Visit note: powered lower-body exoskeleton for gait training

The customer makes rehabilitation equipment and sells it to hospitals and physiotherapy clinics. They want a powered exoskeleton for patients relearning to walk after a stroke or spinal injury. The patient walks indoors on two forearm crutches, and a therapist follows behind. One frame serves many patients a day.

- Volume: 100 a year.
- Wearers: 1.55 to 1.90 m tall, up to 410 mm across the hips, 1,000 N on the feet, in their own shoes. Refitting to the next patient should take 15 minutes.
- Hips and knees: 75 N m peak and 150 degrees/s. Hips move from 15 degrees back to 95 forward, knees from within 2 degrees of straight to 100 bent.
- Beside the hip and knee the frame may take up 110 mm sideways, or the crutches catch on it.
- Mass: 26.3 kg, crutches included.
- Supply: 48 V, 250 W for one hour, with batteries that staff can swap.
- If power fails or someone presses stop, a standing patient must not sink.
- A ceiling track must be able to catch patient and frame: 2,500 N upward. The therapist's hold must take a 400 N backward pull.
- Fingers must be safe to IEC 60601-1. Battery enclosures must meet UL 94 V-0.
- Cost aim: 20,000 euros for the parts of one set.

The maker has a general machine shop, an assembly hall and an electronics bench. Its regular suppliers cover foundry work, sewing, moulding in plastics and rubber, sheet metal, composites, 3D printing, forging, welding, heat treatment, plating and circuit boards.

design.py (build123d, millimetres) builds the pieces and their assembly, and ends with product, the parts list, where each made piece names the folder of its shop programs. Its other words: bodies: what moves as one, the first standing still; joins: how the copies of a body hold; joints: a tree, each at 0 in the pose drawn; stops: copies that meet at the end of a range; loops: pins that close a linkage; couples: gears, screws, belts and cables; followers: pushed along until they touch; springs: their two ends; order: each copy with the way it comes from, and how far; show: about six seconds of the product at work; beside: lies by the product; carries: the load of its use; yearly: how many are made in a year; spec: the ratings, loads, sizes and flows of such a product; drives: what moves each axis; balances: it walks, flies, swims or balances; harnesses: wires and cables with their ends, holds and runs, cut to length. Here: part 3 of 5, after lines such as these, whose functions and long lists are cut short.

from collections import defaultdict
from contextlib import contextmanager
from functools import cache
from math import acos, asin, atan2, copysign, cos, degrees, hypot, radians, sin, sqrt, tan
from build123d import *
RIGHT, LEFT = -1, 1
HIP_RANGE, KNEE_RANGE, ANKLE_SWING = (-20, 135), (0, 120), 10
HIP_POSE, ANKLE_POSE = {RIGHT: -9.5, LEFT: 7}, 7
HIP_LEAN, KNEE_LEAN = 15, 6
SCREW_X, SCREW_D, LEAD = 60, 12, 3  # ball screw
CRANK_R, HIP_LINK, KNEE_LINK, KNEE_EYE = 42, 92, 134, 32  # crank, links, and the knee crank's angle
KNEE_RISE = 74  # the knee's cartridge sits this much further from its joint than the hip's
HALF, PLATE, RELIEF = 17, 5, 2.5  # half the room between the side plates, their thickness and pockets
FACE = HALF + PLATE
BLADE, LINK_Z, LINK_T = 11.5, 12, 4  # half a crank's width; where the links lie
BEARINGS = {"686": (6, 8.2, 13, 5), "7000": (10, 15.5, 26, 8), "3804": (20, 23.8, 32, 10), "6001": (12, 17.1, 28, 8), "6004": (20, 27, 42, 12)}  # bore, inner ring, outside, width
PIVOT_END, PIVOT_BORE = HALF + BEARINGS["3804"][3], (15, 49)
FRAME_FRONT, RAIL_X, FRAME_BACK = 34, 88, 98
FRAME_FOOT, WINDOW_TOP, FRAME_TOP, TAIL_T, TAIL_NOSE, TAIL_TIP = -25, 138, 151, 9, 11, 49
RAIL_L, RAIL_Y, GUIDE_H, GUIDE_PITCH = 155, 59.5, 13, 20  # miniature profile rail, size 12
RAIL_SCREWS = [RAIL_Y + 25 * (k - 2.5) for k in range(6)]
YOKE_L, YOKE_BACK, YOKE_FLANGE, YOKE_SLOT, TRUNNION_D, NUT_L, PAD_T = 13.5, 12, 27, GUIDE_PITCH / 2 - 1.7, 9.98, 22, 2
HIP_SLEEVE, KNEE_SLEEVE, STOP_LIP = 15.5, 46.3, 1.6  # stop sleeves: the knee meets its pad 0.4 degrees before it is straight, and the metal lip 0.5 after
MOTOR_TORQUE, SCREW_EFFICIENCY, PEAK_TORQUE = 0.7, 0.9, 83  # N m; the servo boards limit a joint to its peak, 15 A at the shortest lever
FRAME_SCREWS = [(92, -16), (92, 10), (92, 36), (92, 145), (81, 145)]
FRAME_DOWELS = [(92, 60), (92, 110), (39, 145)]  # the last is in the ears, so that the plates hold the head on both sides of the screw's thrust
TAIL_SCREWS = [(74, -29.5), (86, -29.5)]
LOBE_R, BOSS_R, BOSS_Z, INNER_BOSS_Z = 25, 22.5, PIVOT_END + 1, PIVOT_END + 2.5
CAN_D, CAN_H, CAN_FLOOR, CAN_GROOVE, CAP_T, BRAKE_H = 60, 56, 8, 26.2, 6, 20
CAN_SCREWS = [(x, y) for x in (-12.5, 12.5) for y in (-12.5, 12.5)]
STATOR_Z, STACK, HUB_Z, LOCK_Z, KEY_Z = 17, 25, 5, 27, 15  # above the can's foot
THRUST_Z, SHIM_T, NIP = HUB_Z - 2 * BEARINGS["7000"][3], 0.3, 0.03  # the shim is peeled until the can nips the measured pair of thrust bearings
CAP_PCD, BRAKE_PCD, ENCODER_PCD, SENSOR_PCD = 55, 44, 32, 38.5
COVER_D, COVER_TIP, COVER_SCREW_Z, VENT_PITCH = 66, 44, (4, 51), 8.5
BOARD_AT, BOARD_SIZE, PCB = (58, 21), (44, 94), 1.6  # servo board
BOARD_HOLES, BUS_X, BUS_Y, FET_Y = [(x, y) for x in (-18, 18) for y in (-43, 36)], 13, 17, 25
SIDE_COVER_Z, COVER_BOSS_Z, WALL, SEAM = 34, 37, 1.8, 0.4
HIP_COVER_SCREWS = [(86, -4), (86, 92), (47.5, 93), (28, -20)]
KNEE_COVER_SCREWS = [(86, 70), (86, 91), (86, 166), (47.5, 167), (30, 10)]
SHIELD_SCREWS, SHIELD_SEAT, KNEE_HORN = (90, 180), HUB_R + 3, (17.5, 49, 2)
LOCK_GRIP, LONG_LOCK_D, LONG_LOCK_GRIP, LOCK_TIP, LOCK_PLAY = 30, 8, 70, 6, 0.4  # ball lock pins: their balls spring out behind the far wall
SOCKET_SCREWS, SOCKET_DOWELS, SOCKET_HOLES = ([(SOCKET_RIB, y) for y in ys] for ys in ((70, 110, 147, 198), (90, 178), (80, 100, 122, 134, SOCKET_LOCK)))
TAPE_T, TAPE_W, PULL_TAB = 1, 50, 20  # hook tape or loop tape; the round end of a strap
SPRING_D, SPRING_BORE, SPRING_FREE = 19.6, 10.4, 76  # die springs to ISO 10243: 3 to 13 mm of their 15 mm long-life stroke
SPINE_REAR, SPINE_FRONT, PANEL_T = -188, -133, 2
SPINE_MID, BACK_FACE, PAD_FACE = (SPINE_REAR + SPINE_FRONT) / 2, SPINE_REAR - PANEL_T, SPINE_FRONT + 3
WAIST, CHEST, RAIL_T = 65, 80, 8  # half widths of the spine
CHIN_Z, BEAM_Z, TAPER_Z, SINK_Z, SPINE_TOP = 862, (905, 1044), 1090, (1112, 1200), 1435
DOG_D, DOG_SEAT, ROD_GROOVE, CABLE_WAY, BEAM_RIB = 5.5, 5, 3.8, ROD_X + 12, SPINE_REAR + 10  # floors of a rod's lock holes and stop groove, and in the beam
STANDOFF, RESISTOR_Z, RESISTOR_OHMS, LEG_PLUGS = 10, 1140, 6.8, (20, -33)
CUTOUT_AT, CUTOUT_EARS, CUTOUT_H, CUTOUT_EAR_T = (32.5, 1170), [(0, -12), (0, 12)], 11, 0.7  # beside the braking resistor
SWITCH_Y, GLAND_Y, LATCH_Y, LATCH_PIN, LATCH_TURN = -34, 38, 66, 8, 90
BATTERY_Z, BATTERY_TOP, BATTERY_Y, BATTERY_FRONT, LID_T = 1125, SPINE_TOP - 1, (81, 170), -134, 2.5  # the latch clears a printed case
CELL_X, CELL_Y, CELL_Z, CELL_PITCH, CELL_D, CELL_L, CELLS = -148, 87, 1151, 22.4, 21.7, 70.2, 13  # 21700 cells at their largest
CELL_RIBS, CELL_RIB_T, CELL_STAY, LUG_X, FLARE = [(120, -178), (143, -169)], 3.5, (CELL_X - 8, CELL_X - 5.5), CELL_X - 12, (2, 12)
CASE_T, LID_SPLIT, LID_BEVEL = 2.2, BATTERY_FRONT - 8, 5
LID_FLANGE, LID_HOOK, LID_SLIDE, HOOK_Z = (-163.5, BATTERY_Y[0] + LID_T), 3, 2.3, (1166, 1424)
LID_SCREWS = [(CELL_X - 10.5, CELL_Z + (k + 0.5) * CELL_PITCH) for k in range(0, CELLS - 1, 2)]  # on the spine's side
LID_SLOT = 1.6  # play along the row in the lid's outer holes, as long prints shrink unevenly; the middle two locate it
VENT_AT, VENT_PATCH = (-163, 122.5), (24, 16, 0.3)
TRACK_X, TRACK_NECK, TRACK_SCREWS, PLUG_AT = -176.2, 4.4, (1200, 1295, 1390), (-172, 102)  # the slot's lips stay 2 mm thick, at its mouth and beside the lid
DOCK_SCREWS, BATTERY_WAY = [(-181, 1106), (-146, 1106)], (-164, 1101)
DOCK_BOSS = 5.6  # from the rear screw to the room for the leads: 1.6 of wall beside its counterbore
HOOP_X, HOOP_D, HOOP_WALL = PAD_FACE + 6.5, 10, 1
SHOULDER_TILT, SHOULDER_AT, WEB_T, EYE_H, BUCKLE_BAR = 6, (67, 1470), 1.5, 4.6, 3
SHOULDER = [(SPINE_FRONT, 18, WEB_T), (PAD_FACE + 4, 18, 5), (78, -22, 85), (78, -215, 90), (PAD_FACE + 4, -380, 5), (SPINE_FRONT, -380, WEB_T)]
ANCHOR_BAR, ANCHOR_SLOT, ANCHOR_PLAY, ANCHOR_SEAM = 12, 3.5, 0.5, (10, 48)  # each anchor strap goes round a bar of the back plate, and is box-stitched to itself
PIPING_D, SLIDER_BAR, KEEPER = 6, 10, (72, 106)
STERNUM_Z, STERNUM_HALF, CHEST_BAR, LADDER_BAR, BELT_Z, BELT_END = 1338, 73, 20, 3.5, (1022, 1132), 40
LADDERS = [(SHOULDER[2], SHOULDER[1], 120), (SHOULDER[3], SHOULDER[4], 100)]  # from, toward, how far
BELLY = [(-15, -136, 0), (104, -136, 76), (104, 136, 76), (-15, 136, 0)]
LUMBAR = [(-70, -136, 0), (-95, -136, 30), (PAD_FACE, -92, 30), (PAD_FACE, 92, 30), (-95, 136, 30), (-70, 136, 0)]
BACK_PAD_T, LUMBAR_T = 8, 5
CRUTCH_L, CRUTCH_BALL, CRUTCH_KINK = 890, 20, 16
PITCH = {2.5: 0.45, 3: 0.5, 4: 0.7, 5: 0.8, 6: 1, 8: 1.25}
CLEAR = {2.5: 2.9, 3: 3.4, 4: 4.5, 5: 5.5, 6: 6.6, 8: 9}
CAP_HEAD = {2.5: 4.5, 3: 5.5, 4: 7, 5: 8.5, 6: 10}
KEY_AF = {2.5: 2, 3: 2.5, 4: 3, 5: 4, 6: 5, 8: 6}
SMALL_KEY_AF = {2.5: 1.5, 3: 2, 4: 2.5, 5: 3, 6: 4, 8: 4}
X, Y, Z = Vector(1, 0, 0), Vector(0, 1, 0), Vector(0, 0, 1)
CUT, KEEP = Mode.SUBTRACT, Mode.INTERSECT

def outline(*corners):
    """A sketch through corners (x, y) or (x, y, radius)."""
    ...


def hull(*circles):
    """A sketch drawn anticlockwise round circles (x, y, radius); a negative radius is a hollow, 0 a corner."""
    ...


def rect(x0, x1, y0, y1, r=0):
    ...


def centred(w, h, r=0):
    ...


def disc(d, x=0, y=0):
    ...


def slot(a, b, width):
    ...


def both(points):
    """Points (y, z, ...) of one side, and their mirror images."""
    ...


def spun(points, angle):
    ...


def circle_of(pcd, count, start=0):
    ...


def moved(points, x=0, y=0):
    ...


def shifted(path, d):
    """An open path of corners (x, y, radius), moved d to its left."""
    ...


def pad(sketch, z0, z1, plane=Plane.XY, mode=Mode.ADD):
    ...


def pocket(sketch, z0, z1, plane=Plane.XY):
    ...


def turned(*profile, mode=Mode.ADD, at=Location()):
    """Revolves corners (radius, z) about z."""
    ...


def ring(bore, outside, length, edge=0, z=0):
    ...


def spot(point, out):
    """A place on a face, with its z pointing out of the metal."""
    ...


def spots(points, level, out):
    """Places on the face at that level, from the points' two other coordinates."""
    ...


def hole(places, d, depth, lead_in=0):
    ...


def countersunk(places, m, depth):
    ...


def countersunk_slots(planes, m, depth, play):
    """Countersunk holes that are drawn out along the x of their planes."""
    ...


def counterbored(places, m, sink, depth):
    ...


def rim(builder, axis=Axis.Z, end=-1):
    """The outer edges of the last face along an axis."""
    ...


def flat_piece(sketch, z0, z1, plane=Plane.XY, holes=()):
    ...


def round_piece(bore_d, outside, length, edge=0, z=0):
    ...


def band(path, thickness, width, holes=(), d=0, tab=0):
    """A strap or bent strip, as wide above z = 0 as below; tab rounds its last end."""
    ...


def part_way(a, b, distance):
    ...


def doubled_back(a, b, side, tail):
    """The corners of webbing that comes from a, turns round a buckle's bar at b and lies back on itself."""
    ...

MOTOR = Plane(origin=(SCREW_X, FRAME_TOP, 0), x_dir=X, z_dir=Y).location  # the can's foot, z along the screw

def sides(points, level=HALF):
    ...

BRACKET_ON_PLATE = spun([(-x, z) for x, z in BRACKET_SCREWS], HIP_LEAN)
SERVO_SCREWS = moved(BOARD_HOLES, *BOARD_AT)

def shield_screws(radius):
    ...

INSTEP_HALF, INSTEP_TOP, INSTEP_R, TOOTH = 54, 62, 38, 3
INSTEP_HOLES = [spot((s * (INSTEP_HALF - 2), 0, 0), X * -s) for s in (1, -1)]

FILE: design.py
# ---------------------------------------------------------------- batteries
def battery_body(d=0, lid=0):
    """The outside of a pack, or the room within its walls."""
    inner, outer, front = BATTERY_Y[0] + lid, BATTERY_Y[1] - d, BATTERY_FRONT - lid
    with BuildPart() as body:
        pad(outline((inner, BATTERY_Z + d), (outer, BATTERY_Z + d, 38 - d), (outer, BATTERY_TOP - d, 8 - d), (inner, BATTERY_TOP - d)), BACK_FACE, front, Plane.YZ)
        chamfer(rim(body, Axis.X).sort_by(Axis.Y)[1:], LID_BEVEL - d / 2)
        pad(outline((front, inner), (front, outer), (-161 + d, outer, 6 - d), (BACK_FACE + d, 100, 20), (BACK_FACE + d, inner)), BATTERY_Z + d, BATTERY_TOP - d, mode=KEEP)
    return body.part


def lid_share(play=0):
    """What the lid takes of the shell: the whole face toward the wearer with its edges, and a flange along the spine."""
    return outline((0, 0), (0, 200), (LID_SPLIT, 200), (LID_SPLIT, LID_FLANGE[1]), (LID_FLANGE[0] - play, LID_FLANGE[1]), (LID_FLANGE[0] - play, 0))


def cell_seats():
    pocket([disc(CELL_D + 0.2, CELL_X, CELL_Z + k * CELL_PITCH) for k in range(CELLS)], -CELL_RIBS[1][0] - CELL_RIB_T, -CELL_RIBS[0][0], Plane.XZ)


def track(play, flare=0):
    """The T section on which a battery slides."""
    wide, lip = play + flare, TRACK_NECK - play - flare / 2
    return outline(*((TRACK_X + x, CHEST + y) for x, y in both([(5 + wide, 0), (5 + wide, lip), (8 + wide, lip), (8 + wide, 6 + wide)])))


@cache
def make_battery_case_left():
    wall = BATTERY_Y[1] - CASE_T
    with BuildPart() as case:
        add(battery_body())
        add(battery_body(CASE_T, LID_T), mode=CUT)
        pad(rect(LID_SPLIT - LID_HOOK, LID_SPLIT, wall - LID_SLIDE, wall + 1), *HOOK_Z)  # ledge for the lid's hook
        pad([slot((x - 5, z), (x, z), 8.4) for x, z in LID_SCREWS], -90, -LID_FLANGE[1], Plane.XZ)
        pad(rect(BACK_FACE + 1, -162, BATTERY_Y[0] + 1, 89), BATTERY_Z + 1, BATTERY_TOP - 1)
        pad(rect(BACK_FACE + 1, -161, BATTERY_Y[0] + 1, 90.5), BATTERY_Z + 1, BATTERY_Z + FLARE[1])
        pocket(track(0.35), BATTERY_Z, SPINE_TOP - 20)
        loft([Pos(0, 0, BATTERY_Z) * track(0.35, FLARE[0]), Pos(0, 0, BATTERY_Z + FLARE[1]) * track(0.35)], mode=CUT)  # the slot's mouth finds the track
        for y, rear in CELL_RIBS:  # ribs that cradle the cells, with ways for the leads
            pad(rect(rear, CELL_STAY[1], y, y + CELL_RIB_T), CELL_Z - 16, BATTERY_TOP - 1)
            pocket([disc(7, LUG_X - 1, CELL_Z + (k + 0.5) * CELL_PITCH) for k in range(CELLS - 1)], -y - CELL_RIB_T, -y, Plane.XZ)
        pad(rect(*CELL_STAY, CELL_RIBS[0][0], CELL_RIBS[1][0]), CELL_Z, CELL_Z + (CELLS - 1) * CELL_PITCH)  # stays between the cells tie the ribs together
        cell_seats()
        pad(outline((-176, 93), (-176, 117), (-181.5, 117), (-188.5, 99), (-188.5, 93)), 1255, 1275)  # seat of the protection board
        pad(rect(PLUG_AT[0] - 6.5, PLUG_AT[0] + 6.5, PLUG_AT[1] - 10.5, PLUG_AT[1] + 10.5), BATTERY_Z + 1, BATTERY_Z + 10)
        pocket(Pos(*PLUG_AT) * centred(8.3, 16.3), BATTERY_Z, BATTERY_Z + 10)
        pocket([Pos(VENT_AT[0] + x, VENT_AT[1]) * centred(4, 11, 1.5) for x in (-6, 0, 6)], BATTERY_Z, BATTERY_Z + CASE_T)  # a failing cell vents downward, behind the back plate
        pocket(lid_share(0.3), BATTERY_Z, BATTERY_TOP)
        hole(spots(LID_SCREWS, LID_FLANGE[1], -Y), 4, 7)
    return case.part


@cache
def make_battery_lid_left():
    inside, wall, under = BATTERY_FRONT - LID_T, BATTERY_Y[1] - CASE_T, LID_SPLIT - LID_HOOK - 0.1
    stem = wall - LID_SLIDE - 0.3
    with BuildPart() as lid:
        add(battery_body())
        add(battery_body(CASE_T, LID_T), mode=CUT)
        pad(lid_share(), BATTERY_Z, BATTERY_TOP, mode=KEEP)
        pad(outline((inside + 1, stem - 2), (LID_SPLIT + 2, wall + 1), (LID_SPLIT, wall + 1), (LID_SPLIT, stem), (under, stem), (under - 0.2, wall - 0.3), (under - LID_HOOK, wall - 0.3), (under - LID_HOOK, stem - 2)), *HOOK_Z)  # hook along the outer edge
        for y, _ in CELL_RIBS:  # ribs that close the cells' seats
            pad(rect(CELL_X + 3, inside + 1, y, y + CELL_RIB_T), CELL_Z - 13, BATTERY_TOP - 5)
        cell_seats()
        countersunk(spots(LID_SCREWS[2:-2], BATTERY_Y[0], -Y), 3, LID_T)
        countersunk_slots([Plane(origin=(x, BATTERY_Y[0], z), x_dir=Z, z_dir=-Y) for x, z in LID_SCREWS[:2] + LID_SCREWS[-2:]], 3, LID_T, LID_SLOT)
    return lid.part


@cache
def make_battery_dock_left():
    with BuildPart() as dock:
        pad(outline((SPINE_REAR, CHEST), (-140, CHEST), (-140, 116, 4), (-181, 116, 4), (SPINE_REAR, 104, 4)), TAPER_Z, BATTERY_Z)
        pocket(rect(DOCK_SCREWS[0][0] + DOCK_BOSS, -154, CHEST - 5, 113, 2), TAPER_Z + 2, BATTERY_Z - 12)
        pocket(Pos(*PLUG_AT) * centred(8.3, 16.3), BATTERY_Z - 13, BATTERY_Z)
        counterbored(spots(DOCK_SCREWS, 116, Y), 4, 116 - CHEST - 5, 116 - CHEST)
    return dock.part


def make_battery_case_right():
    return mirror(make_battery_case_left(), Plane.XZ)


def make_battery_lid_right():
    return mirror(make_battery_lid_left(), Plane.XZ)


def make_battery_dock_right():
    return mirror(make_battery_dock_left(), Plane.XZ)


def make_battery_track():
    with BuildPart() as rail:
        pad(Pos(-TRACK_X, -CHEST) * track(0), -110, 110)
        pocket([outline((s * 8, 100), (s * 5.5, 110), (s * 8, 110)) for s in (-1, 1)], -6, 0, Plane.XZ)  # tapered nose
        countersunk([spot((0, 6, z - TRACK_SCREWS[1]), Y) for z in TRACK_SCREWS], 4, 6)
    return rail.part


def make_battery_latch():
    with BuildPart() as latch:
        pad(hull((0, 0, 13), (0, 24, 7)), -1.5, 1.5)
        with BuildSketch():
            Circle(2.15)
            SlotArc(Edge.make_circle(LATCH_PIN, start_angle=270 - LATCH_TURN, end_angle=270), 4.2)
        extrude(amount=1.5, both=True, mode=CUT)
    return latch.part


def make_cell_tab():
    half, lug = CELL_PITCH / 2 + 4, LUG_X - CELL_X - 1  # a sense wire is soldered to the lug
    return flat_piece(outline(*((x, y, r) for y, x, r in both([(half, 5, 2), (half, -5, 2), (2, -5, 1), (2, lug, 1)]))), 0, 0.3)  # laser-welded to the cells


# ---------------------------------------------------------------- pads and straps, in padded spacer fabric
def round_bar(rear, front, toward, side):
    """The corners of webbing that goes through a slot of the back plate, round the bar beside it and back onto itself."""
    beyond = rear[1] + side * (ANCHOR_BAR + 2 * ANCHOR_PLAY)
    start, end = shifted([part_way(front, toward, far) for far in ANCHOR_SEAM], side * 0.2)
    return [front, rear, (rear[0], beyond, rear[2]), (front[0], beyond, front[2]), (*start[:2], 8), end]


SHOULDER_PAD = shifted([part_way(SHOULDER[3], SHOULDER[4], 120), SHOULDER[3], SHOULDER[2], part_way(SHOULDER[1], SHOULDER[2], 55)], WEB_T)
(UPPER_SEWN, UPPER_PULLED), (LOWER_SEWN, LOWER_PULLED) = ([part_way(a, b, far + s * (LADDER_BAR - BUCKLE_BAR / 2)) for s in (-1, 1)] for a, b, far in LADDERS)
# The padded strap is sewn round one bar of each ladder lock; an anchor strap is threaded round the other and pulled tight by its tail.
SHOULDER_WEB = [*doubled_back(SHOULDER[3], LOWER_SEWN, 1, 38)[::-1], SHOULDER[3], SHOULDER[2], *doubled_back(SHOULDER[2], UPPER_SEWN, -1, 38)]
UPPER_ANCHOR = [*doubled_back(SHOULDER[1], UPPER_PULLED, 1, 25)[::-1], *round_bar(*SHOULDER[:3], 1)]
LOWER_ANCHOR = [*round_bar(*SHOULDER[:2:-1], -1)[::-1], *doubled_back(SHOULDER[4], LOWER_PULLED, -1, 80)]
STERNUM = [*doubled_back((0, 0), (-STERNUM_HALF, 0), 1, 12)[::-1], *doubled_back((-STERNUM_HALF, 0), (BUCKLE_BAR / 2 - CHEST_BAR, 0), -1, 20)]
PIPING = shifted([part_way(SHOULDER[3], SHOULDER[4], 46), SHOULDER[3], SHOULDER[2], part_way(SHOULDER[2], SHOULDER[1], KEEPER[0])], -PIPING_D / 2)
STRAP_KEEPER = both([(-25, -WEB_T, 0), (-18, -WEB_T, 4), (-13, WEB_T + 0.2, 2.5)])
BACK_PAD = both([(56, 958, 15), (72, 1100, 60), (72, 1420, 30), (52, 1472, 12)])
BACK_PAD_SEAM = both([(64, SPINE_TOP)])
# A belt is sewn round a hoop and closes on the belly pad by hook and loop; it is pulled by its ring.
BELT_X, BELT_TAPE = BELLY[2][0] + 2 * TAPE_T + WEB_T, [(BELLY[2][0], BELT_END + 4, 0), BELLY[2], (BELLY[2][0] - BELLY[2][2] - 1, BELLY[2][1], 0)]
BELT = [*doubled_back((BELT_X, 100), (BELT_X, BELT_END), 1, 10)[::-1], (BELT_X, 141.3, 79.5), (HOOP_X - 5, 136, 4.8), (HOOP_X - 5, 146, 4.8), (HOOP_X + 6, 146, 20), (HOOP_X + 30, 137, 20), (HOOP_X + 105, 138.7, 0)]


def make_shoulder_webbing():
    return band(SHOULDER_WEB, WEB_T, 25)


def make_upper_anchor_strap():
    return band(UPPER_ANCHOR, WEB_T, 25)


def make_lower_anchor_strap():
    return band(LOWER_ANCHOR, WEB_T, 25)


def make_shoulder_pad():
    return band(SHOULDER_PAD, 5, 58)


def make_sternum_strap():
    return band(STERNUM, WEB_T, 20)

def make_strap_keeper():
    return band(STRAP_KEEPER, WEB_T, KEEPER[1] - KEEPER[0])


def make_back_pad():
    front = PAD_FACE + BACK_PAD_T
    with BuildPart() as cushion:
        pad(outline(*BACK_PAD), PAD_FACE, front, Plane.YZ)
        pocket(slot(*BACK_PAD_SEAM, SEAM), front - 0.3, front, Plane.YZ)
    return cushion.part


def make_lumbar_pad():
    return band(LUMBAR[::-1], LUMBAR_T, 100)


def make_lumbar_cushion():
    return flat_piece(centred(150, 72, 10), PAD_FACE + LUMBAR_T, PAD_FACE + 2 * LUMBAR_T, Plane.YZ)


def make_belly_pad():
    return band(BELLY, 4, 166)


def make_torso_belt():
    return band(BELT, WEB_T, TAPE_W)


def belt_tape(layer):
    return band(shifted(BELT_TAPE, -(1 + layer) * TAPE_T), TAPE_T, TAPE_W)


# ================================================================ bought parts
def hexagon(across_flats):
    return outline(*circle_of(across_flats / cos(radians(30)), 6))


def screw_sizes(name):
    standard, size = name.split()[-2:]
    m, length = map(float, size[1:].split("x"))
    return standard, m, length


def make_screw(name):
    standard, m, length = screw_sizes(name)
    r = m / 2
    shank = [(0, -length), (r - 0.12 * m, -length), (r, 0.12 * m - length)]
    head = {"ISO4762": [(r, 0), (CAP_HEAD.get(m, 0) / 2, 0), (CAP_HEAD.get(m, 0) / 2, m), (0, m)],
            "ISO7380": [(r, 0), (0.95 * m, 0), (0.95 * m, 0.08 * m), (0.86 * m, 0.22 * m), (0.42 * m, 0.55 * m), (0, 0.55 * m)],
            "ISO10642": [(r, -0.62 * m), (1.12 * m, 0), (0, 0)],
            "ISO4026": [(r, 0), (0, 0)]}[standard]
    with BuildPart() as screw:
        turned(*shank, *head)
        pocket(hexagon((KEY_AF if standard == "ISO4762" else SMALL_KEY_AF)[m]), head[-1][1] - 0.35 * m, head[-1][1])
    return screw.part


def make_nut(m, across_flats, height):
    return flat_piece(hexagon(across_flats), 0, height, holes=[disc(m)])


def make_self_locking_nut(m, across_flats, height, overall):
    with BuildPart() as nut:
        add(make_nut(m, across_flats, height))
        turned((m / 2, height), (0.47 * across_flats, height), (0.4 * across_flats, overall), (m / 2, overall))
    return nut.part


def make_insert():
    return round_piece(3, 4, 4, z=-4)


def make_standoff():
    return make_nut(3, 5.5, STANDOFF)


def make_inner_ring(size):
    d, shoulder, _, width = BEARINGS[size]
    return round_piece(d, shoulder, width)


def make_outer_ring(size):
    _, shoulder, outside, width = BEARINGS[size]
    a, b, c = shoulder / 2 + 0.02, outside / 2 - (outside - shoulder) / 6, outside / 2
    with BuildPart() as outer:
        turned((a, 0.3), (b, 0.3), (b, 0), (c, 0), (c, width), (b, width), (b, width - 0.3), (a, width - 0.3))
    return outer.part


def make_dowel(d, length):
    return round_piece(0, d, length, 0.4)


def make_bush(d, outside, length):
    return round_piece(d + 0.03, outside, length, 0.3)


def make_ball_screw():
    shoulder, end = THRUST_Z, FRAME_FOOT - FRAME_TOP
    with BuildPart() as screw:  # ends machined by its maker
        turned((0, end - 6), (3, end - 6), (3, end - 0.5), (4, end - 0.5), (4, end + 1), (SCREW_D / 2, end + 1), (SCREW_D / 2, shoulder), (5, shoulder), (5, HUB_Z - 0.6), (4, HUB_Z - 0.6), (4, LOCK_Z + 11), (3, LOCK_Z + 11), (3, CAN_H + CAP_T + 14), (0, CAN_H + CAP_T + 14))
        pocket(slot((0, KEY_Z - 4), (0, KEY_Z + 4), 2), 2.8, 5, Plane.YZ)
        pocket(rect(2.5, 4, -3, 3), CAN_H + CAP_T + 1, CAN_H + CAP_T + 14)  # flat for the brake
    return screw.part


def make_ball_nut():
    with BuildPart() as nut:
        ring(SCREW_D, 22, NUT_L, 0.8, -NUT_L)
        ring(SCREW_D, 18, YOKE_L)
        pocket([rect(-12, 12, s * 10, s * 12) for s in (-1, 1)], -NUT_L, 8 - NUT_L)  # spanner flats
    return nut.part


def make_key():
    return flat_piece(slot((0, -4), (0, 4), 2.02), 0, 2, Plane.YZ)


def make_guide_rail():
    with BuildPart() as rail:
        pad(outline(*both([(6, 0), (6, 4), (5, 5), (5, 6), (6, 7), (6, 8)])), -RAIL_L / 2, RAIL_L / 2, Plane.YZ)
        hole(spots([(y - RAIL_Y, 0) for y in RAIL_SCREWS], 0, -Z), 3, 8)
    return rail.part


def make_guide_carriage():
    with BuildPart() as carriage:
        pad(centred(32.4, 27), 3, GUIDE_H)
        pad(centred(45.4, 26), 3, GUIDE_H - 0.5)
        pocket(outline(*both([(6.05, 0), (6.05, 4.02), (5.05, 5.02), (5.05, 5.98), (6.05, 6.98), (6.05, 8.05)])), -30, 30, Plane.YZ)
        hole(spots(circle_of(GUIDE_PITCH * sqrt(2), 4, 45), GUIDE_H, Z), 3, 3.6)
    return carriage.part


def make_stator():
    with BuildPart() as stator:
        ring(35, 50, STACK)
        pocket([Rot(0, 0, 20 * k) * rect(16, 18.7, -0.6, 0.6) for k in range(18)], 0, STACK)
        ring(37.6, 46.8, STACK + 8, 1.2, -4)  # windings
    return stator.part


def make_rotor():
    return round_piece(26, 33.8, STACK + 4, z=-2)


def make_encoder_reader():
    with BuildPart() as reader:
        ring(7, 26, 7, z=-7)
        pad(slot(*circle_of(ENCODER_PCD, 2, 90), 7), -2, 0)
        pocket(disc(20), -5.5, -1.5)
        hole(spots(circle_of(ENCODER_PCD, 2, 90), 0, Z), 3.2, 2)
        hole([Location()], 7, 7)
    return reader.part


def make_encoder_disc():
    return round_piece(6, 19, 3, z=-5)


def make_brake_body():
    with BuildPart() as brake:
        ring(14, 54, BRAKE_H, 0.8)
        pocket(disc(37), 2.4, 6.6)
        counterbored(spots(circle_of(BRAKE_PCD, 3), BRAKE_H, Z), 3, 6, BRAKE_H)
    return brake.part


def make_brake_disc():
    with BuildPart() as rotor:
        ring(6.03, 36, 4, z=2.5)
        ring(6.03, 13, 10, z=2.5)
        pad(rect(2.52, 4, -2, 2), 2.5, 12.5)
    return rotor.part


def make_angle_sensor():
    with BuildPart() as sensor:
        pad(slot(*circle_of(SENSOR_PCD, 2, 90), 6), 0, 2)
        ring(0, 24, 5, 0.5)
        hole(spots(circle_of(SENSOR_PCD, 2, 90), 2, Z), 2.7, 2)
    return sensor.part


def make_cable_bush():
    with BuildPart() as bush:
        turned((4.5, -RAIL_T, 0.5), (6.02, -RAIL_T), (6.02, 0), (7.5, 0), (7.5, 1.5), (4.5, 1.5, 1))
    return bush.part


def make_tie_mount():
    with BuildPart() as mount:
        pad(centred(10, 19, 2), 0, 1)
        pad(centred(5, 9, 1), 1, 4)
        pocket(centred(6, 4), 1, 2.6)
    return mount.part


def make_gap_pad():
    return flat_piece(centred(20, 12), 0, 3)  # squeezed by a sixth


def make_lock_pin(d, grip):
    r, tip = d / 2, -grip - LOCK_TIP
    with BuildPart() as pin:
        turned((0, tip), (r - 0.5, tip), (r - 0.03, tip + 0.8), (r - 0.03, 0), (r + 2, 0), (r + 2, 2), (r + 1, 7), (r + 3.5, 11), (r + 3.5, 15), (3, 15), (3, 18.5), (0, 18.5))  # balls drawn in
    return pin.part


def make_width_screw():
    with BuildPart() as screw:
        turned((0, 0), (DOG_D / 2 - 0.3, 0), (DOG_D / 2, 0.3), (DOG_D / 2, 4), (4, 5), (4, 16), (0, 16))
        pocket(hexagon(SMALL_KEY_AF[8]), 12, 16)
    return screw.part


def make_thumb_screw():
    with BuildPart() as screw:
        turned((0, -10), (2, -10), (2, 0), (4, 0), (4, 4), (7, 4), (7, 7.5), (0, 7.5))
    return screw.part


def make_panel_button(head, rise):
    with BuildPart() as button:
        turned((0, -28), (7.5, -28), (7.5, -10), (8, -10), (8, 0), (10, 0), (10, rise / 4), (6, rise / 4), (6, rise / 2), (head / 2, rise / 2), (head / 2, rise, rise / 4), (0, rise))
    return button.part


def make_gland():
    with BuildPart() as gland:
        turned((2.2, -8), (6, -8), (6, 5.5), (8.35, 5.5), (8.35, 16), (6, 22), (2.2, 22))
        add(make_nut(12, 15, 3.5))
    return gland.part


def make_brake_resistor():
    with BuildPart() as resistor:
        pad(centred(60, 26, 2), 0, 2.5)
        pad(centred(42, 26, 2), 2.5, 13)
        hole(spots(both([(26, 0)]), 2.5, Z), 3.3, 2.5)
    return resistor.part


def make_thermal_cutout():
    with BuildPart() as cutout:
        pad(hull((*CUTOUT_EARS[0], 4), (0, 0, 10), (*CUTOUT_EARS[1], 4), (0, 0, 10)), 0, CUTOUT_EAR_T)
        turned((0, 0), (8.5, 0), (8.5, 2), (7.5, 2), (7.5, CUTOUT_H, 0.4), (0, CUTOUT_H))
        hole(spots(CUTOUT_EARS, CUTOUT_EAR_T, Z), CLEAR[3], CUTOUT_EAR_T)
    return cutout.part


def make_cell():
    with BuildPart() as cell:
        ring(0, CELL_D, CELL_L - 0.4, 0.4)
        ring(0, 10, 0.4, z=CELL_L - 0.4)  # plus pole
    return cell.part


def make_battery_plug():
    with BuildPart() as plug:
        pad(centred(8.2, 16.2, 1), 0, 16)
        hole(spots([(0, -3.6), (0, 3.6)], 0, -Z), 3.55, 8)
    return plug.part


def make_battery_socket():
    with BuildPart() as socket:
        pad(centred(8.2, 16.2, 1), -12, 0)
        pad([disc(3.5, 0, y) for y in (-3.6, 3.6)], 0, 7)
    return socket.part


def buckle_bars(places, half):
    pad([disc(BUCKLE_BAR, x, EYE_H / 2) for x in places], -half, half, Plane.XZ)


def make_ladder_buckle():
    with BuildPart() as buckle:
        pad(rect(-8, 24, -16, 16, 4), -WEB_T, EYE_H + 1)
        pocket(rect(-9, 16, -13, 13), -WEB_T, EYE_H + 1)
        pocket(rect(16, 25, -13, 13), -WEB_T, WEB_T + 0.2)  # the lip presses the tail on the loaded strap
        buckle_bars((-LADDER_BAR, LADDER_BAR), 13)
    return buckle.part


def make_chest_socket():
    with BuildPart() as socket:
        pad(rect(-CHEST_BAR - 3, 5, -13.5, 13.5, 2), -WEB_T, EYE_H + WEB_T)
        pocket(rect(-30, 5 - CHEST_BAR, -10.5, 10.5), -WEB_T, EYE_H + WEB_T)
        pocket([rect(-13, 6, -11, 11), rect(-11, 0, -14, 14)], 0, EYE_H)
        buckle_bars([-CHEST_BAR], 10.5)
    return socket.part


def make_chest_plug():
    prong = [(6, 8.6), (6, 10.8), (-0.2, 10.8), (-0.2, 13), (-5, 12.5), (-12, 7), (-12, 5.5), (-5, 8.6)]
    with BuildPart() as plug:
        pad(rect(5.1, CHEST_BAR + 3, -13.5, 13.5, 2), -WEB_T, EYE_H + WEB_T)
        pocket(rect(CHEST_BAR - 5, 30, -10.5, 10.5), -WEB_T, EYE_H + WEB_T)
        pad([rect(-10, 6, -1.5, 1.5), *(outline(*((x, s * y) for x, y in prong)) for s in (-1, 1))], 0.2, EYE_H - 0.2)
        buckle_bars([CHEST_BAR], 10.5)
    return plug.part


def make_sternum_slider():
    with BuildPart() as slider:
        pad(rect(-5, SLIDER_BAR + 2.5, -14, 14, 2), 0.2 - WEB_T, EYE_H + WEB_T)
        pocket(rect(4.5, 20, -11.5, 11.5), -WEB_T, EYE_H + WEB_T)
        hole([spot((0, 14, PIPING_D / 2 - WEB_T), Y)], PIPING_D - 0.1, 28)  # it grips the piping
        buckle_bars([SLIDER_BAR], 11.5)
    return slider.part


def make_pull_ring():
    half = TAPE_W / 2 + 1
    with BuildPart() as pull:
        pad(outline((-BUCKLE_BAR / 2, -half - 3, 1), (34, -half - 3, 28), (34, half + 3, 28), (-BUCKLE_BAR / 2, half + 3, 1)), (EYE_H - BUCKLE_BAR) / 2, (EYE_H + BUCKLE_BAR) / 2)
        pocket(outline((-3, -half), (31, -half, 25), (31, half, 25), (-3, half)), 0, EYE_H)
        buckle_bars([0], half)
    return pull.part


def make_ratchet_buckle():
    with BuildPart() as buckle:
        pad(outline((-15, 0), (15, 0), (15, 8), (24, 12, 1), (23, 14, 1), (4, 11, 6), (-15, 11, 3)), -14, 14)
        pocket(outline((-16, 1.8), (16, 1.8), (16, 5.2), (-0.1, 5.2), (-0.1, 4.2), (-TOOTH, 5.2), (-16, 5.2)), -11.2, 11.2)
    return buckle.part


def make_toothed_strap():
    top = INSTEP_TOP + 4
    with BuildPart() as strap:
        add(band([(42, top, 0), (-INSTEP_HALF, top, INSTEP_R), (-INSTEP_HALF, -14, 0)], 2, 22, INSTEP_HOLES[1:], CLEAR[4]))
        pad([outline((x, top - 0.5), (x + TOOTH - 0.3, top - 0.5), (x + TOOTH - 0.3, top), (x, top + 0.9)) for x in range(-15, 36, TOOTH)], -9, 9)
    return strap.part


KINK = Pos(0, 0, CRUTCH_L) * Rot(0, -CRUTCH_KINK, 0)


def make_crutch():
    with BuildPart() as crutch:  # origin in the middle of the foot's ball
        turned((0, 22), (18, 22), (18, 62), (13, 72), (9.5, 72), (9.5, 400), (13, 400), (13, 425), (11, 425), (11, CRUTCH_L - 60), (15, CRUTCH_L - 52), (15, CRUTCH_L + 12), (0, CRUTCH_L + 12))
        turned((0, -6), (13, -6), (13, 70), (11, 74), (11, 150), (9.5, 152), (9.5, 196), (14, 200), (14, 226, 8), (0, 226), at=KINK)
        turned((0, 0), (11, 0), (11, 30), (16, 36), (15, 135), (18, 140), (18, 152, 5), (0, 152), at=Pos(0, 0, CRUTCH_L - 8) * Rot(0, 78, 0))  # grip
        turned((0, 0), (4, 0), (4, 16, 2), (0, 16), at=spot((0, 0, 660), X))  # height button
        cuff = Plane(KINK * Pos(57, 0, 218))
        pad(disc(100) - disc(90) - rect(30, 60, -14, 14), -22, 22, cuff)
    return crutch.part


def make_crutch_foot():
    with BuildPart() as foot:
        turned((0, -8), (8, -8, 7.9), (8, 2), (16, 8, 3), (16, 22), (0, 22))
    return foot.part


def make_crutch_pad():
    with BuildPart() as sole:
        turned((0, 0), (21, 0, 2), (21, 9, 3), (10, CRUTCH_BALL - 7), (0, CRUTCH_BALL - 8))
    return sole.part


# ================================================================ list of pieces
BLACK, SATIN, CLOTH = "black anodised", "#26272b plastic", "black fabric"
MADE = {
    ("aluminium 7075-T6", BLACK): """Drive frame, Tail block, Hip outer plate *, Hip inner plate *, Knee outer plate *, Knee inner plate *, Hip crank, Knee crank, Thigh socket, Thigh bar, Shank bar,
        Ankle rocker, Ankle housing *, Pelvis block *, Hip bracket *, Shin arm, Shin spine, Width rod, Thigh brace, Foot plate *, Back plate, Upper panel""",
    ("aluminium 6061-T6", BLACK): """Motor can, Motor cap, Rotor hub, Pivot spacer, Hip stop sleeve, Knee stop sleeve, Shank tube, Shank collar, Cuff wedge, Cable guide, Ankle cover,
        Abduction cap, Abduction spacer, Hip pad plate, Pelvis beam, Spine rail *, Spine top, Lower panel, Heat sink, Lower handle bridge, Upper handle bridge, Handle,
        Hoop block, Battery track, Battery latch""",
    ("alloy steel 42CrMo4", "blackened steel"): "Yoke, Hip link, Knee link, Abduction shaft, Torso hoop",
    ("stainless steel 303", "stainless steel"): "Pivot pin, Ankle cam",
    ("bearing steel 100Cr6", "ground steel"): "Crank pin, Ankle pin, Ankle piston",
    ("copper", "copper"): "Cell tab",
    ("PA12", SATIN): "Hip motor cover, Knee motor cover, Hip side cover *, Knee side cover *, Knee pivot cover *, Hip guard, Hip shield, Knee guard, Knee apron, Knee wiper, Knee plug, Heel cup, Chin, Cradle, Controller back, Controller front, Battery dock *",
    ("PA12", "#4a4b52 plastic"): "Battery case *, Battery lid *",  # sintered from flame-retardant powder, UL 94 V-0 at 2 mm
    ("silicone", "light grey rubber"): "Key mat",
    ("ABS", "black plastic"): "Shin shell",
    ("rubber", "#b3202c plastic"): "Sole *",
    ("rubber", "black rubber"): "Stop pad, Tread *",
    ("foam", "black rubber"): "Sensor mat *",
    ("fabric", CLOTH): """Thigh strap, Thigh sleeve, Thigh gusset, Shin pad, Shin strap, Instep strap, Instep pad, Hip pad, Shoulder webbing, Upper anchor strap, Lower anchor strap, Shoulder pad,
        Strap keeper, Sternum strap, Back pad, Lumbar pad, Lumbar cushion, Belly pad, Torso belt""",
    ("FR4", "green"): "Servo board, Foot board, Power board, Computer board, Keypad board",
}
NAME = {RIGHT: "right", LEFT: "left"}
PIECES = {name: {"folder": name.lower().replace(" ", "_"), "material": material, "finish": finish}
          for (material, finish), names in MADE.items() for pattern in names.split(",") for name in (pattern.strip().replace("*", hand) for hand in NAME.values())}


def thread(d, start, end, male=False, pitch=None):
    return {"male": male, "d": d, "pitch": pitch or PITCH[d], "from": list(start), "to": list(end)}


def buy(name, sold_as, material, finish, grams, *threads):
    PIECES[name] = {"bought": sold_as, "material": material, "finish": finish, "grams": grams, **({"threads": list(threads)} if threads else {})}


BALL_SCREW = "ball screw and nut 12 x 3, thread 164 long, M18 x 1 nose, 20 mm flats, 5 kN"
GUIDE = "profile rail and carriage miniature 12, long, 155 long, tapped from below, 3.72 kN"
TORQUE_MOTOR = "frameless torque motor 50 x 25, bore 26, 48 V, 0.7 N m at 5.8 A, 2 N m peak, 3200 rpm"
ENCODER = "absolute kit encoder, bore 6, 14 bit, RS-485, 5 V"
BRAKE = "spring-applied brake 1.5 N m, 48 V 7 W, bore 6 with flat, 54 x 20, flange"  # slim servo type: 87 N m at the straight knee, 132 at 40 degrees
THRUST = "angular contact ball bearing 7000 A, 10 x 26 x 8, universally matched, light preload, 5.35 kN"
DOUBLE_ROW = "double row angular contact ball bearing 3804 2RS, 20 x 32 x 10, 4.85 kN static"
RATCHET, CHEST_BUCKLE = "ratchet buckle with toothed strap 22 mm", "side-release buckle 20 mm, adjustable at both ends"
CRUTCH = "forearm crutch, adjustable, with pivoting foot"
buy("Ball screw", BALL_SCREW, "bearing steel", "bright steel", 160, thread(SCREW_D, (0, 0, FRAME_FOOT - FRAME_TOP + 1), (0, 0, THRUST_Z), True, LEAD), thread(8, (0, 0, LOCK_Z - 3), (0, 0, LOCK_Z + 11), True, 1))
buy("Ball nut", BALL_SCREW, "bearing steel", "grey steel", 55, thread(SCREW_D, (0, 0, -NUT_L), (0, 0, YOKE_L), pitch=LEAD), thread(18, (0, 0, 0), (0, 0, YOKE_L), True, 1))
buy("Guide rail", GUIDE, "bearing steel", "ground steel", 101, *(thread(3, (y - RAIL_Y, 0, 0), (y - RAIL_Y, 0, 8)) for y in RAIL_SCREWS))
buy("Guide carriage", GUIDE, "bearing steel", "ground steel", 54, *(thread(3, (*p, GUIDE_H), (*p, GUIDE_H - 3.5)) for p in circle_of(GUIDE_PITCH * sqrt(2), 4, 45)))
buy("Stator", TORQUE_MOTOR, "laminated silicon steel and copper", "copper", 185)
buy("Rotor", TORQUE_MOTOR, "steel ring with neodymium magnets", "nickel", 79)
buy("Encoder reader", ENCODER, "PBT", "black plastic", 7)
buy("Encoder disc", ENCODER, "brass", "brass", 4)
buy("Brake body", BRAKE, "mild steel S235", "zinc steel", 230)
buy("Brake disc", BRAKE, "steel hub with linings", "black", 22)
buy("Angle sensor", "absolute magnetic angle sensor, 12 bit, 5 V, analogue and PWM", "PBT", "black plastic", 5)
buy("Magnet", "encoder magnet 6 x 3, diametrically magnetised", "neodymium", "nickel", 0.64)
buy("Gap pad", "thermal gap pad 20 x 12 x 3, 3 W/mK", "silicone", "light blue", 2)
buy("Tie mount", "adhesive cable tie mount 19 x 10", "PA6", "black plastic", 0.4)
buy("Cable bush", "push-in cable bush for a 12 mm hole, bore 9", "PA6", "black plastic", 0.6)
buy("Key", "parallel key A 2 x 2 x 10", "steel C45", "bright steel", 0.3)
buy("Bearing 7000 inner", THRUST, "bearing steel", "bright steel", 6)
buy("Bearing 7000 outer", THRUST, "bearing steel", "bright steel", 13)
buy("Bearing 3804 inner", DOUBLE_ROW, "bearing steel", "bright steel", 8)
buy("Bearing 3804 outer", DOUBLE_ROW, "bearing steel", "bright steel", 14)
buy("Peel shim", "laminated shim ring 21 x 25.9 x 0.6, peeled in leaves of 0.025", "stainless steel", "stainless steel", 0.4)
buy("Needle bearing", "drawn cup needle bearing HK1010, 10 x 14 x 10", "bearing steel", "bright steel", 4.1)
buy("Link bush", "wrapped composite bush 10 x 12 x 4", "bronze and PTFE", "bronze", 1)
buy("Ankle bush", "wrapped composite bush 12 x 14 x 12", "bronze and PTFE", "bronze", 3.6)
buy("Stop dowel", "hardened dowel pin 8 x 24", "bearing steel", "ground steel", 9.4)
buy("Abduction shim", "shim ring 20 x 28 x 1, steel, DIN 988", "spring steel", "bright steel", 2.4)
buy("Width screw", "dog point set screw ISO 4028 M8 x 16, nylon patch", "alloy steel", "blackened steel", 4.6, thread(8, (0, 0, 16), (0, 0, 4), True))
buy("Roller shim", "shim ring 12 x 18 x 1, steel, DIN 988", "spring steel", "bright steel", 1.1)
for state in ("loaded", "eased"):
    buy(f"Ankle spring {state}", f"die spring ISO 10243 red, 20 x {SPRING_FREE} free length, 59.7 N/mm, shot-peened chrome-silicon", "spring steel", "red paint", 59)
buy("Spring pin", "spring pin heavy 5 x 24", "spring steel", "blackened steel", 2.3)
buy("Lock pin", "push-button ball lock pin 5 x 30, round handle, hardened 17-4PH", "stainless steel", "stainless steel", 11)
buy("Long lock pin", "push-button ball lock pin 8 x 70, round handle, hardened 17-4PH", "stainless steel", "stainless steel", 38)
buy("Foot sensor", "button load sensor 25 x 3, 1 kN, piezoresistive", "stainless steel", "stainless steel", 6)
buy("Standoff", "hexagon standoff M3 x 10", "brass", "nickel", 1.6, thread(3, (0, 0, 0), (0, 0, STANDOFF)))
buy("Hanging loop", "aramid cord 6 mm, 16 kN, sewn into a loop", "fabric", CLOTH, 9)
buy("Strap piping", "sew-on piping cord 6 mm", "fabric", CLOTH, 4)
buy("Sternum slider", "sternum strap slider 20 mm for 6 mm piping", "acetal", "black plastic", 3)
buy("Thumb screw", "knurled thumb screw M4 x 10", "stainless steel", "blackened steel", 6, thread(4, (0, 0, 0), (0, 0, -10), True))
buy("Stop button", "emergency stop button 16 mm, round body, 30 mm head, twist release, 2 NC, 60 V 1 A", "PA6", "red plastic", 14, thread(16, (0, 0, -10), (0, 0, 0), True, 1))
buy("Power button", "latching push switch 16 mm, 60 V 2 A", "stainless steel", "black plastic", 14, thread(16, (0, 0, -10), (0, 0, 0), True, 1))
buy("Panel nut", "panel nut M16 x 1", "brass", "nickel", 3, thread(16, (0, 0, 0), (0, 0, 3), pitch=1))
buy("Brake resistor", f"braking resistor {RESISTOR_OHMS} ohm 100 W, 500 W for 5 s, flat case", "aluminium", "aluminium", 38)
buy("Thermal cut-out", "bimetal thermostat KSD301, 70 C, normally closed, manual reset, gold contacts, with leads", "bakelite", "black plastic", 5)
buy("Display", "OLED display module 128 x 64, I2C, 3.3 V", "glass", "#16222e plastic", 12)
buy("Cell", "lithium-ion cell 21700, 3.6 V 4.2 Ah, 45 A, sleeved, with insulating ring", "steel can", "grey plastic", 68)
buy("Protection board", "13S battery protection board 48 V 30 A with fuse, balancer and sense leads", "FR4", "green", 35)
buy("Thermistor", "NTC thermistor 10k, epoxy bead 3 x 8, with leads", "epoxy", "black plastic", 0.2)
buy("Vent patch", "self-adhesive polyester burst film 24 x 16", "PET", "white plastic", 0.2)
buy("Battery plug", "keyed blind-mate battery plug, 2 poles, 60 V 30 A", "PA6", "black plastic", 4)
buy("Battery socket", "keyed blind-mate battery socket with leads, 2 poles, 60 V 30 A", "PA6", "black plastic", 4)
buy("Ratchet buckle", RATCHET, "PA6", "black plastic", 14)
buy("Toothed strap", RATCHET, "TPU", "black plastic", 8)
buy("Ladder buckle", "ladder lock buckle 25 mm", "acetal", "black plastic", 5)
buy("Chest socket", CHEST_BUCKLE, "acetal", "black plastic", 4)
buy("Chest plug", CHEST_BUCKLE, "acetal", "black plastic", 3)
buy("Pull ring", "D-ring 50 mm", "aluminium", BLACK, 3.5)
for site, grams in (("Thigh", 4.6), ("Shin", 1.8), ("Belt", 1.8)):
    for kind in ("hook", "loop"):
        buy(f"{site} {kind} tape", "sew-on hook-and-loop tape 50 mm", "fabric", CLOTH, grams)
buy("Crutch", CRUTCH, "aluminium", "black paint", 580)
buy("Crutch foot", CRUTCH, "rubber", "#b5572a plastic", 30)
buy("Crutch pad", CRUTCH, "rubber", "black rubber", 20)
PIECES.update({name: {"bought": sold_as} for name, sold_as in {
    "Dowel": "ISO2338 4x12", "Insert": "INSERT M3x4", "Gland": "GLAND M12", "Washer M4": "ISO7089 M4",
    "Lock nut": "ISO10511 M8x1", "Nut M4": "ISO10511 M4", "Nut M6": "ISO4032 M6",
    **{f"Bearing {size} {part}": f"BEARING {size}" for size in ("686", "6001", "6004") for part in ("inner", "outer")}}.items()})
PIECES["Crank pin"]["set"] = True
PIECES["Yoke"]["threads"] = [thread(18, (0, -YOKE_L / 2, 0), (0, YOKE_L / 2, 0), pitch=1)]

# ================================================================ putting it together, in the order of assembly
PLACES, BODIES = defaultdict(list), defaultdict(list, back=[])
JOINS, JOINTS, STOPS, LOOPS, COUPLES, FOLLOWERS, SPRINGS, DRIVES, HARNESSES = ([] for _ in range(9))
BENCHES = [[]]


def way(frame, direction):
    return (frame * Pos(direction)).position - frame.position


def point(frame, *p):
    return (frame * Pos(*p)).position


def place(name, body, at):
    PLACES[name].append(at)
    BODIES[body].append(f"{name}-{len(PLACES[name])}")
    return BODIES[body][-1]


def step(names, source, travel=40, **more):
    BENCHES[-1].append({"put": list(names), **({"from": source, "travel": travel} if BENCHES[-1] and not more else more)})


def put(name, body, at, source=None, travel=40, **joins):
    """Places one copy, which comes in along its own z unless told otherwise, and joins it to others: glue="Plate-1"."""
    copy = place(name, body, at)
    step([copy], source or way(at, Z), travel)
    for how, others in joins.items():
        JOINS.extend([copy, other, how] for other in ([others] if isinstance(others, str) else others))
    return copy


def put_all(name, body, frame, places, travel=30, **joins):
    """Places several copies; those that come from the same side share a step."""
    steps = defaultdict(list)
    for at in places:
        steps[tuple(round(v, 6) + 0 for v in way(frame * at, Z))].append(place(name, body, frame * at))
    for source, names in steps.items():
        step(names, source, travel)
    names = sum(steps.values(), [])
    JOINS.extend([copy, other, how] for how, other in joins.items() for copy in names)
    return names


def screws(size, body, frame, places):
    # Class 10.9, set with medium threadlocker; those that a therapist turns have a nylon patch. Neither is listed
    PIECES[f"Screw {size}"] = {"bought": size}
    return put_all(f"Screw {size}", body, frame, places, screw_sizes(size)[2] + 60)


def bearing(size, housing, outer_body, inner_body, at, source):
    rings = [place(f"Bearing {size} outer", outer_body, at), place(f"Bearing {size} inner", inner_body, at)]
    step(rings, source)
    JOINS.append([rings[0], housing, "press"])  # the 7000 pair is a push fit that the can clamps
    return rings[1]


@contextmanager
def group(name, source, travel=80, **more):
    """Builds an assembly aside, then brings it in."""
    BENCHES.append([])
    yield
    steps = BENCHES.pop()
    BENCHES[-1].append({"group": name, "steps": steps})
    step([f"@{name}"], source, travel, **more)


def joint(name, kind, on, moves, at, axis, limits=None, **more):
    JOINTS.append({"name": name, "type": kind, "on": on, "moves": moves, "at": at, "axis": axis, **({"range": list(limits)} if limits else {}), **more})


def stops(name, limits, *between):
    STOPS.extend({"joint": name, "at": at, "between": list(between)} for at in limits)


def lock_pin(name, on, at, piece="Lock pin", grip=LOCK_GRIP):
    """A pin that is pulled before its joint is set."""
    drawn = grip + LOCK_TIP + 2
    put(piece, name, at, travel=drawn + 8)
    joint(name, "slide", on, name, at.position, way(at, Z), (0, drawn), comes_out=True)
    return {name: drawn}


def raised(side):
    """The foot leaves the floor before its ankle swings or its leg is set."""
    return {f"{NAME[side]} hip": 30 - HIP_POSE[side]}


def slider_at(crank_angle, length):
    x, y = spun([(CRANK_R, 0)], crank_angle)[0]
    return y + sqrt(length ** 2 - (SCREW_X - x) ** 2)


def cartridge(name, body, frame, nut_y, knee):
    """Frame, guide, ball screw and motor of one drive."""
    slider, rotor, motor = f"{name} nut", f"{name} rotor", frame * MOTOR
    out, up = way(frame, X), way(frame, Y)
    on_rail = lambda y: frame * Plane(origin=(RAIL_X, y, 0), x_dir=Y, z_dir=-X).location
    on_screw = lambda y: motor * Pos(0, 0, y - FRAME_TOP)
    bed = put("Drive frame", body, frame)
    sleeve = put("Knee stop sleeve" if knee else "Hip stop sleeve", body, on_screw(WINDOW_TOP), -up, 200, glue=bed)
    put("Stop pad", body, on_screw(WINDOW_TOP - (KNEE_SLEEVE if knee else HIP_SLEEVE) - PAD_T), -up, 200, glue=sleeve)
    with group(f"{name} guide", -up, 200):
        step([place("Guide rail", body, on_rail(RAIL_Y)), place("Guide carriage", slider, on_rail(nut_y))], -up)
        at_yoke = frame * Pos(SCREW_X, nut_y)
        put("Yoke", slider, at_yoke, -out, 60)
        screws("ISO4762 M3x6", slider, at_yoke, spots(circle_of(GUIDE_PITCH * sqrt(2), 4, 45), RAIL_X - GUIDE_H - SCREW_X - 3, -X))
    screws("ISO4762 M3x12", body, frame, spots([(y, 0) for y in RAIL_SCREWS], FRAME_BACK - 3.2, X))
    inner_rings = [bearing("7000", bed, body, rotor, motor * Pos(0, 0, z), up) for z in (THRUST_Z, (THRUST_Z + HUB_Z) / 2)]
    put("Peel shim", body, motor * Pos(0, 0, HUB_Z))
    screw, nut = place("Ball screw", rotor, motor), place("Ball nut", slider, on_screw(nut_y - YOKE_L / 2))
    step([screw, nut], -up, 280)
    screws("ISO4026 M3x3", slider, at_yoke, [spot((-YOKE_BACK, 0, 0), -X)])
    with group(f"{name} tail", -up, 30):
        tail = put("Tail block", body, frame)
        inner_rings.append(bearing("686", tail, body, rotor, on_screw(FRAME_FOOT - 5.5), up))
        put("Stop pad", body, on_screw(FRAME_FOOT), glue=tail)
    put("Key", rotor, motor * Pos(2.8, 0, KEY_Z), out, press=screw)
    can = put("Motor can", body, motor, travel=100)
    screws("ISO7380 M4x16", body, motor, spots(CAN_SCREWS, CAN_FLOOR, Z))
    with group(f"{name} magnets", up, 100):
        hub = put("Rotor hub", rotor, motor)
        magnets = put("Rotor", rotor, motor * Pos(0, 0, STATOR_Z), glue=hub)
    put("Lock nut", rotor, motor * Pos(0, 0, LOCK_Z), travel=70)
    stator = put("Stator", body, motor * Pos(0, 0, STATOR_Z), travel=80, glue=can)
    at_cap = motor * Pos(0, 0, CAN_H)
    with group(f"{name} cap", up, 50):
        cap = put("Motor cap", body, at_cap)
        inner_rings.append(bearing("686", cap, body, rotor, at_cap, up))
        encoder, code_disc = place("Encoder reader", body, at_cap * Pos(0, 0, -2)), place("Encoder disc", rotor, at_cap * Pos(0, 0, -2))
        step([encoder, code_disc], -up)
        screws("ISO7380 M3x8", body, at_cap, spots(circle_of(ENCODER_PCD, 2, 90), -4, -Z))
    JOINS.extend([copy, screw, "press"] for copy in [*inner_rings, code_disc])  # push fits: the lock nut clamps the 7000 pair, and the disc has its own set screw
    screws("ISO4762 M2.5x8", body, at_cap, spots(circle_of(CAP_PCD, 4, 45), 3, Z))
    brake = place("Brake body", body, at_cap * Pos(0, 0, CAP_T))
    step([brake, place("Brake disc", rotor, at_cap * Pos(0, 0, CAP_T))], up)
    screws("ISO4762 M3x20", body, at_cap, spots(circle_of(BRAKE_PCD, 3), CAP_T + BRAKE_H - 6, Z))
    joint(rotor, "hinge", body, rotor, motor.position, up)
    COUPLES.append({"follows": rotor, "drive": slider, "ratio": -360 / LEAD, "between": [screw, nut], "unit": True})
    return {"frame": bed, "can": can, "stator": stator, "rotor": magnets, "encoder": encoder, "brake": brake, "motor": motor}


def drive(side, knee, frame, body, output, flexion):
    """One powered joint, up to its servo board. The covers follow when the leg is wired."""
    kind = "Knee" if knee else "Hip"
    name, o, rise = f"{NAME[side]} {kind.lower()}", -side if knee else side, KNEE_RISE * knee
    lean, length, limits, eye_angle = (KNEE_LEAN, KNEE_LINK, KNEE_RANGE, KNEE_EYE) if knee else (HIP_LEAN, HIP_LINK, HIP_RANGE, 0)
    outward, axis, links, slider = way(frame, Z * o), way(frame, -Z), f"{name} links", f"{name} nut"
    at_crank = frame * Rot(0, 0, lean - flexion)
    eye, nut_y = spun([(CRANK_R, 0)], lean + eye_angle - flexion)[0], slider_at(lean + eye_angle - flexion, length)
    at_link = frame * Pos(*eye) * Rot(0, 0, -degrees(asin((SCREW_X - eye[0]) / length)))
    parts = cartridge(name, body, frame * Pos(0, rise), nut_y - rise, knee)
    outside = lambda points, level: spots(points, o * level, Z * o)

    def fit_link(s):
        at = at_link * Pos(0, 0, s * (LINK_Z + LINK_T / 2))
        with group(f"{name} link {s:+}", way(frame, Z * s), 40):
            bar = put(f"{kind} link", links, at)
            put("Link bush", links, at * Pos(0, length, -LINK_T / 2), press=bar)  # wrapped bushes, m6 dowels and spring pins are sold oversize and drawn as fitted
        return bar

    def fit_plate(s):
        put_all("Dowel", body, frame, spots(moved(FRAME_DOWELS, y=rise), s * (HALF - 7.2), Z * s), press=parts["frame"])
        with group(f"{name} plate {s:+}", way(frame, Z * s), 50):
            plate = put(f"{kind} {'outer' if s == o else 'inner'} plate {NAME[side]}", body, frame)
            JOINS.append([bearing("3804", plate, body, output, frame * spot((0, 0, s * HALF), Z * s), way(frame, Z * -s)), pin, "press"])
            if s != o and knee:
                with group(f"{name} socket", outward):
                    parts["socket"] = put("Thigh socket", body, frame * Rot(0, 0, KNEE_LEAN))
                    put_all("Dowel", body, frame, sides(spun(SOCKET_DOWELS, KNEE_LEAN), HALF - 7.2), press=parts["socket"])
            elif s != o:
                parts["bracket"] = put(f"Hip bracket {NAME[side]}", body, Location(), -outward)
                screws("ISO10642 M5x12", body, frame, spots(BRACKET_ON_PLATE, s * HALF, Z * o))
        screws("ISO10642 M4x12", body, frame, spots(moved(FRAME_SCREWS + TAIL_SCREWS, y=rise), s * FACE, Z * s))
        if knee:
            screws("ISO10642 M5x12", body, frame, spots(spun(SOCKET_SCREWS, KNEE_LEAN), s * FACE, Z * s))
        return plate

    rivet = put("Crank pin", links, at_link, outward, stake=fit_link(-o))
    with group(f"{name} crank", outward, 60):
        parts["crank"] = put(f"{kind} crank", output, at_crank)
        put_all("Needle bearing", output, frame, sides([eye], 1), press=parts["crank"])
        pin = put("Pivot pin", output, frame * spot((0, 0, 0), Z * o), travel=60, press=parts["crank"])
        put("Magnet", output, frame * spot((0, 0, o * (PIVOT_END - 3)), Z * o), glue=pin)
        put_all("Pivot spacer", output, frame, sides([(0, 0)], BLADE))
        if knee:
            put("Knee plug", output, at_crank, glue=parts["crank"])
        else:
            put("Hip shield", output, at_crank)
            screws("ISO7380 M3x8", output, at_crank, shield_screws(SHIELD_SEAT))
    JOINS.append([rivet, fit_link(o), "stake"])  # the pin is pressed into both links before its ends are flared
    parts["inner"] = fit_plate(-o)
    for guard in ("Knee apron", "Knee wiper") if knee else ("Hip guard",):
        put(guard, body, frame, outward, 60)
    parts["outer"] = fit_plate(o)
    parts["sensor"] = put("Angle sensor", body, frame * Plane(origin=(0, 0, o * BOSS_Z), x_dir=X, z_dir=Z * o).location)
    screws("ISO4762 M2.5x8", body, frame, outside(circle_of(SENSOR_PCD, 2, 90), BOSS_Z + 2))
    at_board = frame * Plane(origin=(BOARD_AT[0], BOARD_AT[1] + rise, o * FACE), x_dir=X * o, z_dir=Z * o).location
    put("Gap pad", body, at_board * Pos(0, FET_Y, -RELIEF), glue=parts["outer"])  # it only clings
    parts["board"] = put("Servo board", body, at_board)
    parts["last"] = screws("ISO4762 M2.5x6", body, frame, outside(moved(SERVO_SCREWS, y=rise), FACE + PCB))[-1]

    joint(name, "hinge", body, output, frame.position, axis, [a - flexion for a in limits])
    joint(links, "hinge", output, links, at_link.position, axis)
    joint(slider, "slide", body, slider, point(frame, SCREW_X, nut_y), way(frame, Y), [slider_at(lean + eye_angle - a, length) - nut_y for a in limits[::-1]])
    LOOPS.append({"between": [links, slider], "at": point(frame, SCREW_X, nut_y), "axis": axis})
    lever = min(degrees(slider_at(lean + eye_angle - a + 0.5, length) - slider_at(lean + eye_angle - a - 0.5, length)) for a in limits)  # shortest at an end of the range
    rated = int(MOTOR_TORQUE * SCREW_EFFICIENCY * radians(360) * lever / LEAD)
    DRIVES.append({"joint": name, "by": [parts["stator"], parts["rotor"]], "rated": rated, "peak": PEAK_TORQUE, "speed": 183, "brake": True})
    return {**parts, "name": name, "kind": kind, "side": side, "o": o, "rise": rise, "body": body, "at": frame, "at crank": at_crank}

def close_drive(d):
    knee, o = d["kind"] == "Knee", d["o"]
    if knee:
        d["pivot cover"] = put(f"Knee pivot cover {NAME[d['side']]}", d["body"], d["at"], Y * d["side"])
        put("Knee guard", d["body"], d["at"] * Pos(0, KNEE_RISE), way(d["at"], X), glue=d["frame"])
    d["cover"] = put(f"{d['kind']} side cover {NAME[d['side']]}", d["body"], d["at"], Y * d["side"])
    screws("ISO7380 M3x12", d["body"], d["at"], spots(KNEE_COVER_SCREWS if knee else HIP_COVER_SCREWS, o * (SIDE_COVER_Z - 4), Z * o))


def cover_motor(d):
    for at in (d["motor"], d["motor"] * Rot(0, 0, 180)):
        put(f"{d['kind']} motor cover", d["body"], at, way(at, Y), 36)
        screws("ISO7380 M3x8", d["body"], at, [spot((0, COVER_D / 2 - sunk, z), Y) for sunk, z in zip((0.8, 0), COVER_SCREW_Z)])


def cuff_frame(limb, side, down, inward=0):
    return limb * Plane(origin=(0, -side * inward, -down), x_dir=X, z_dir=Z * -side).location
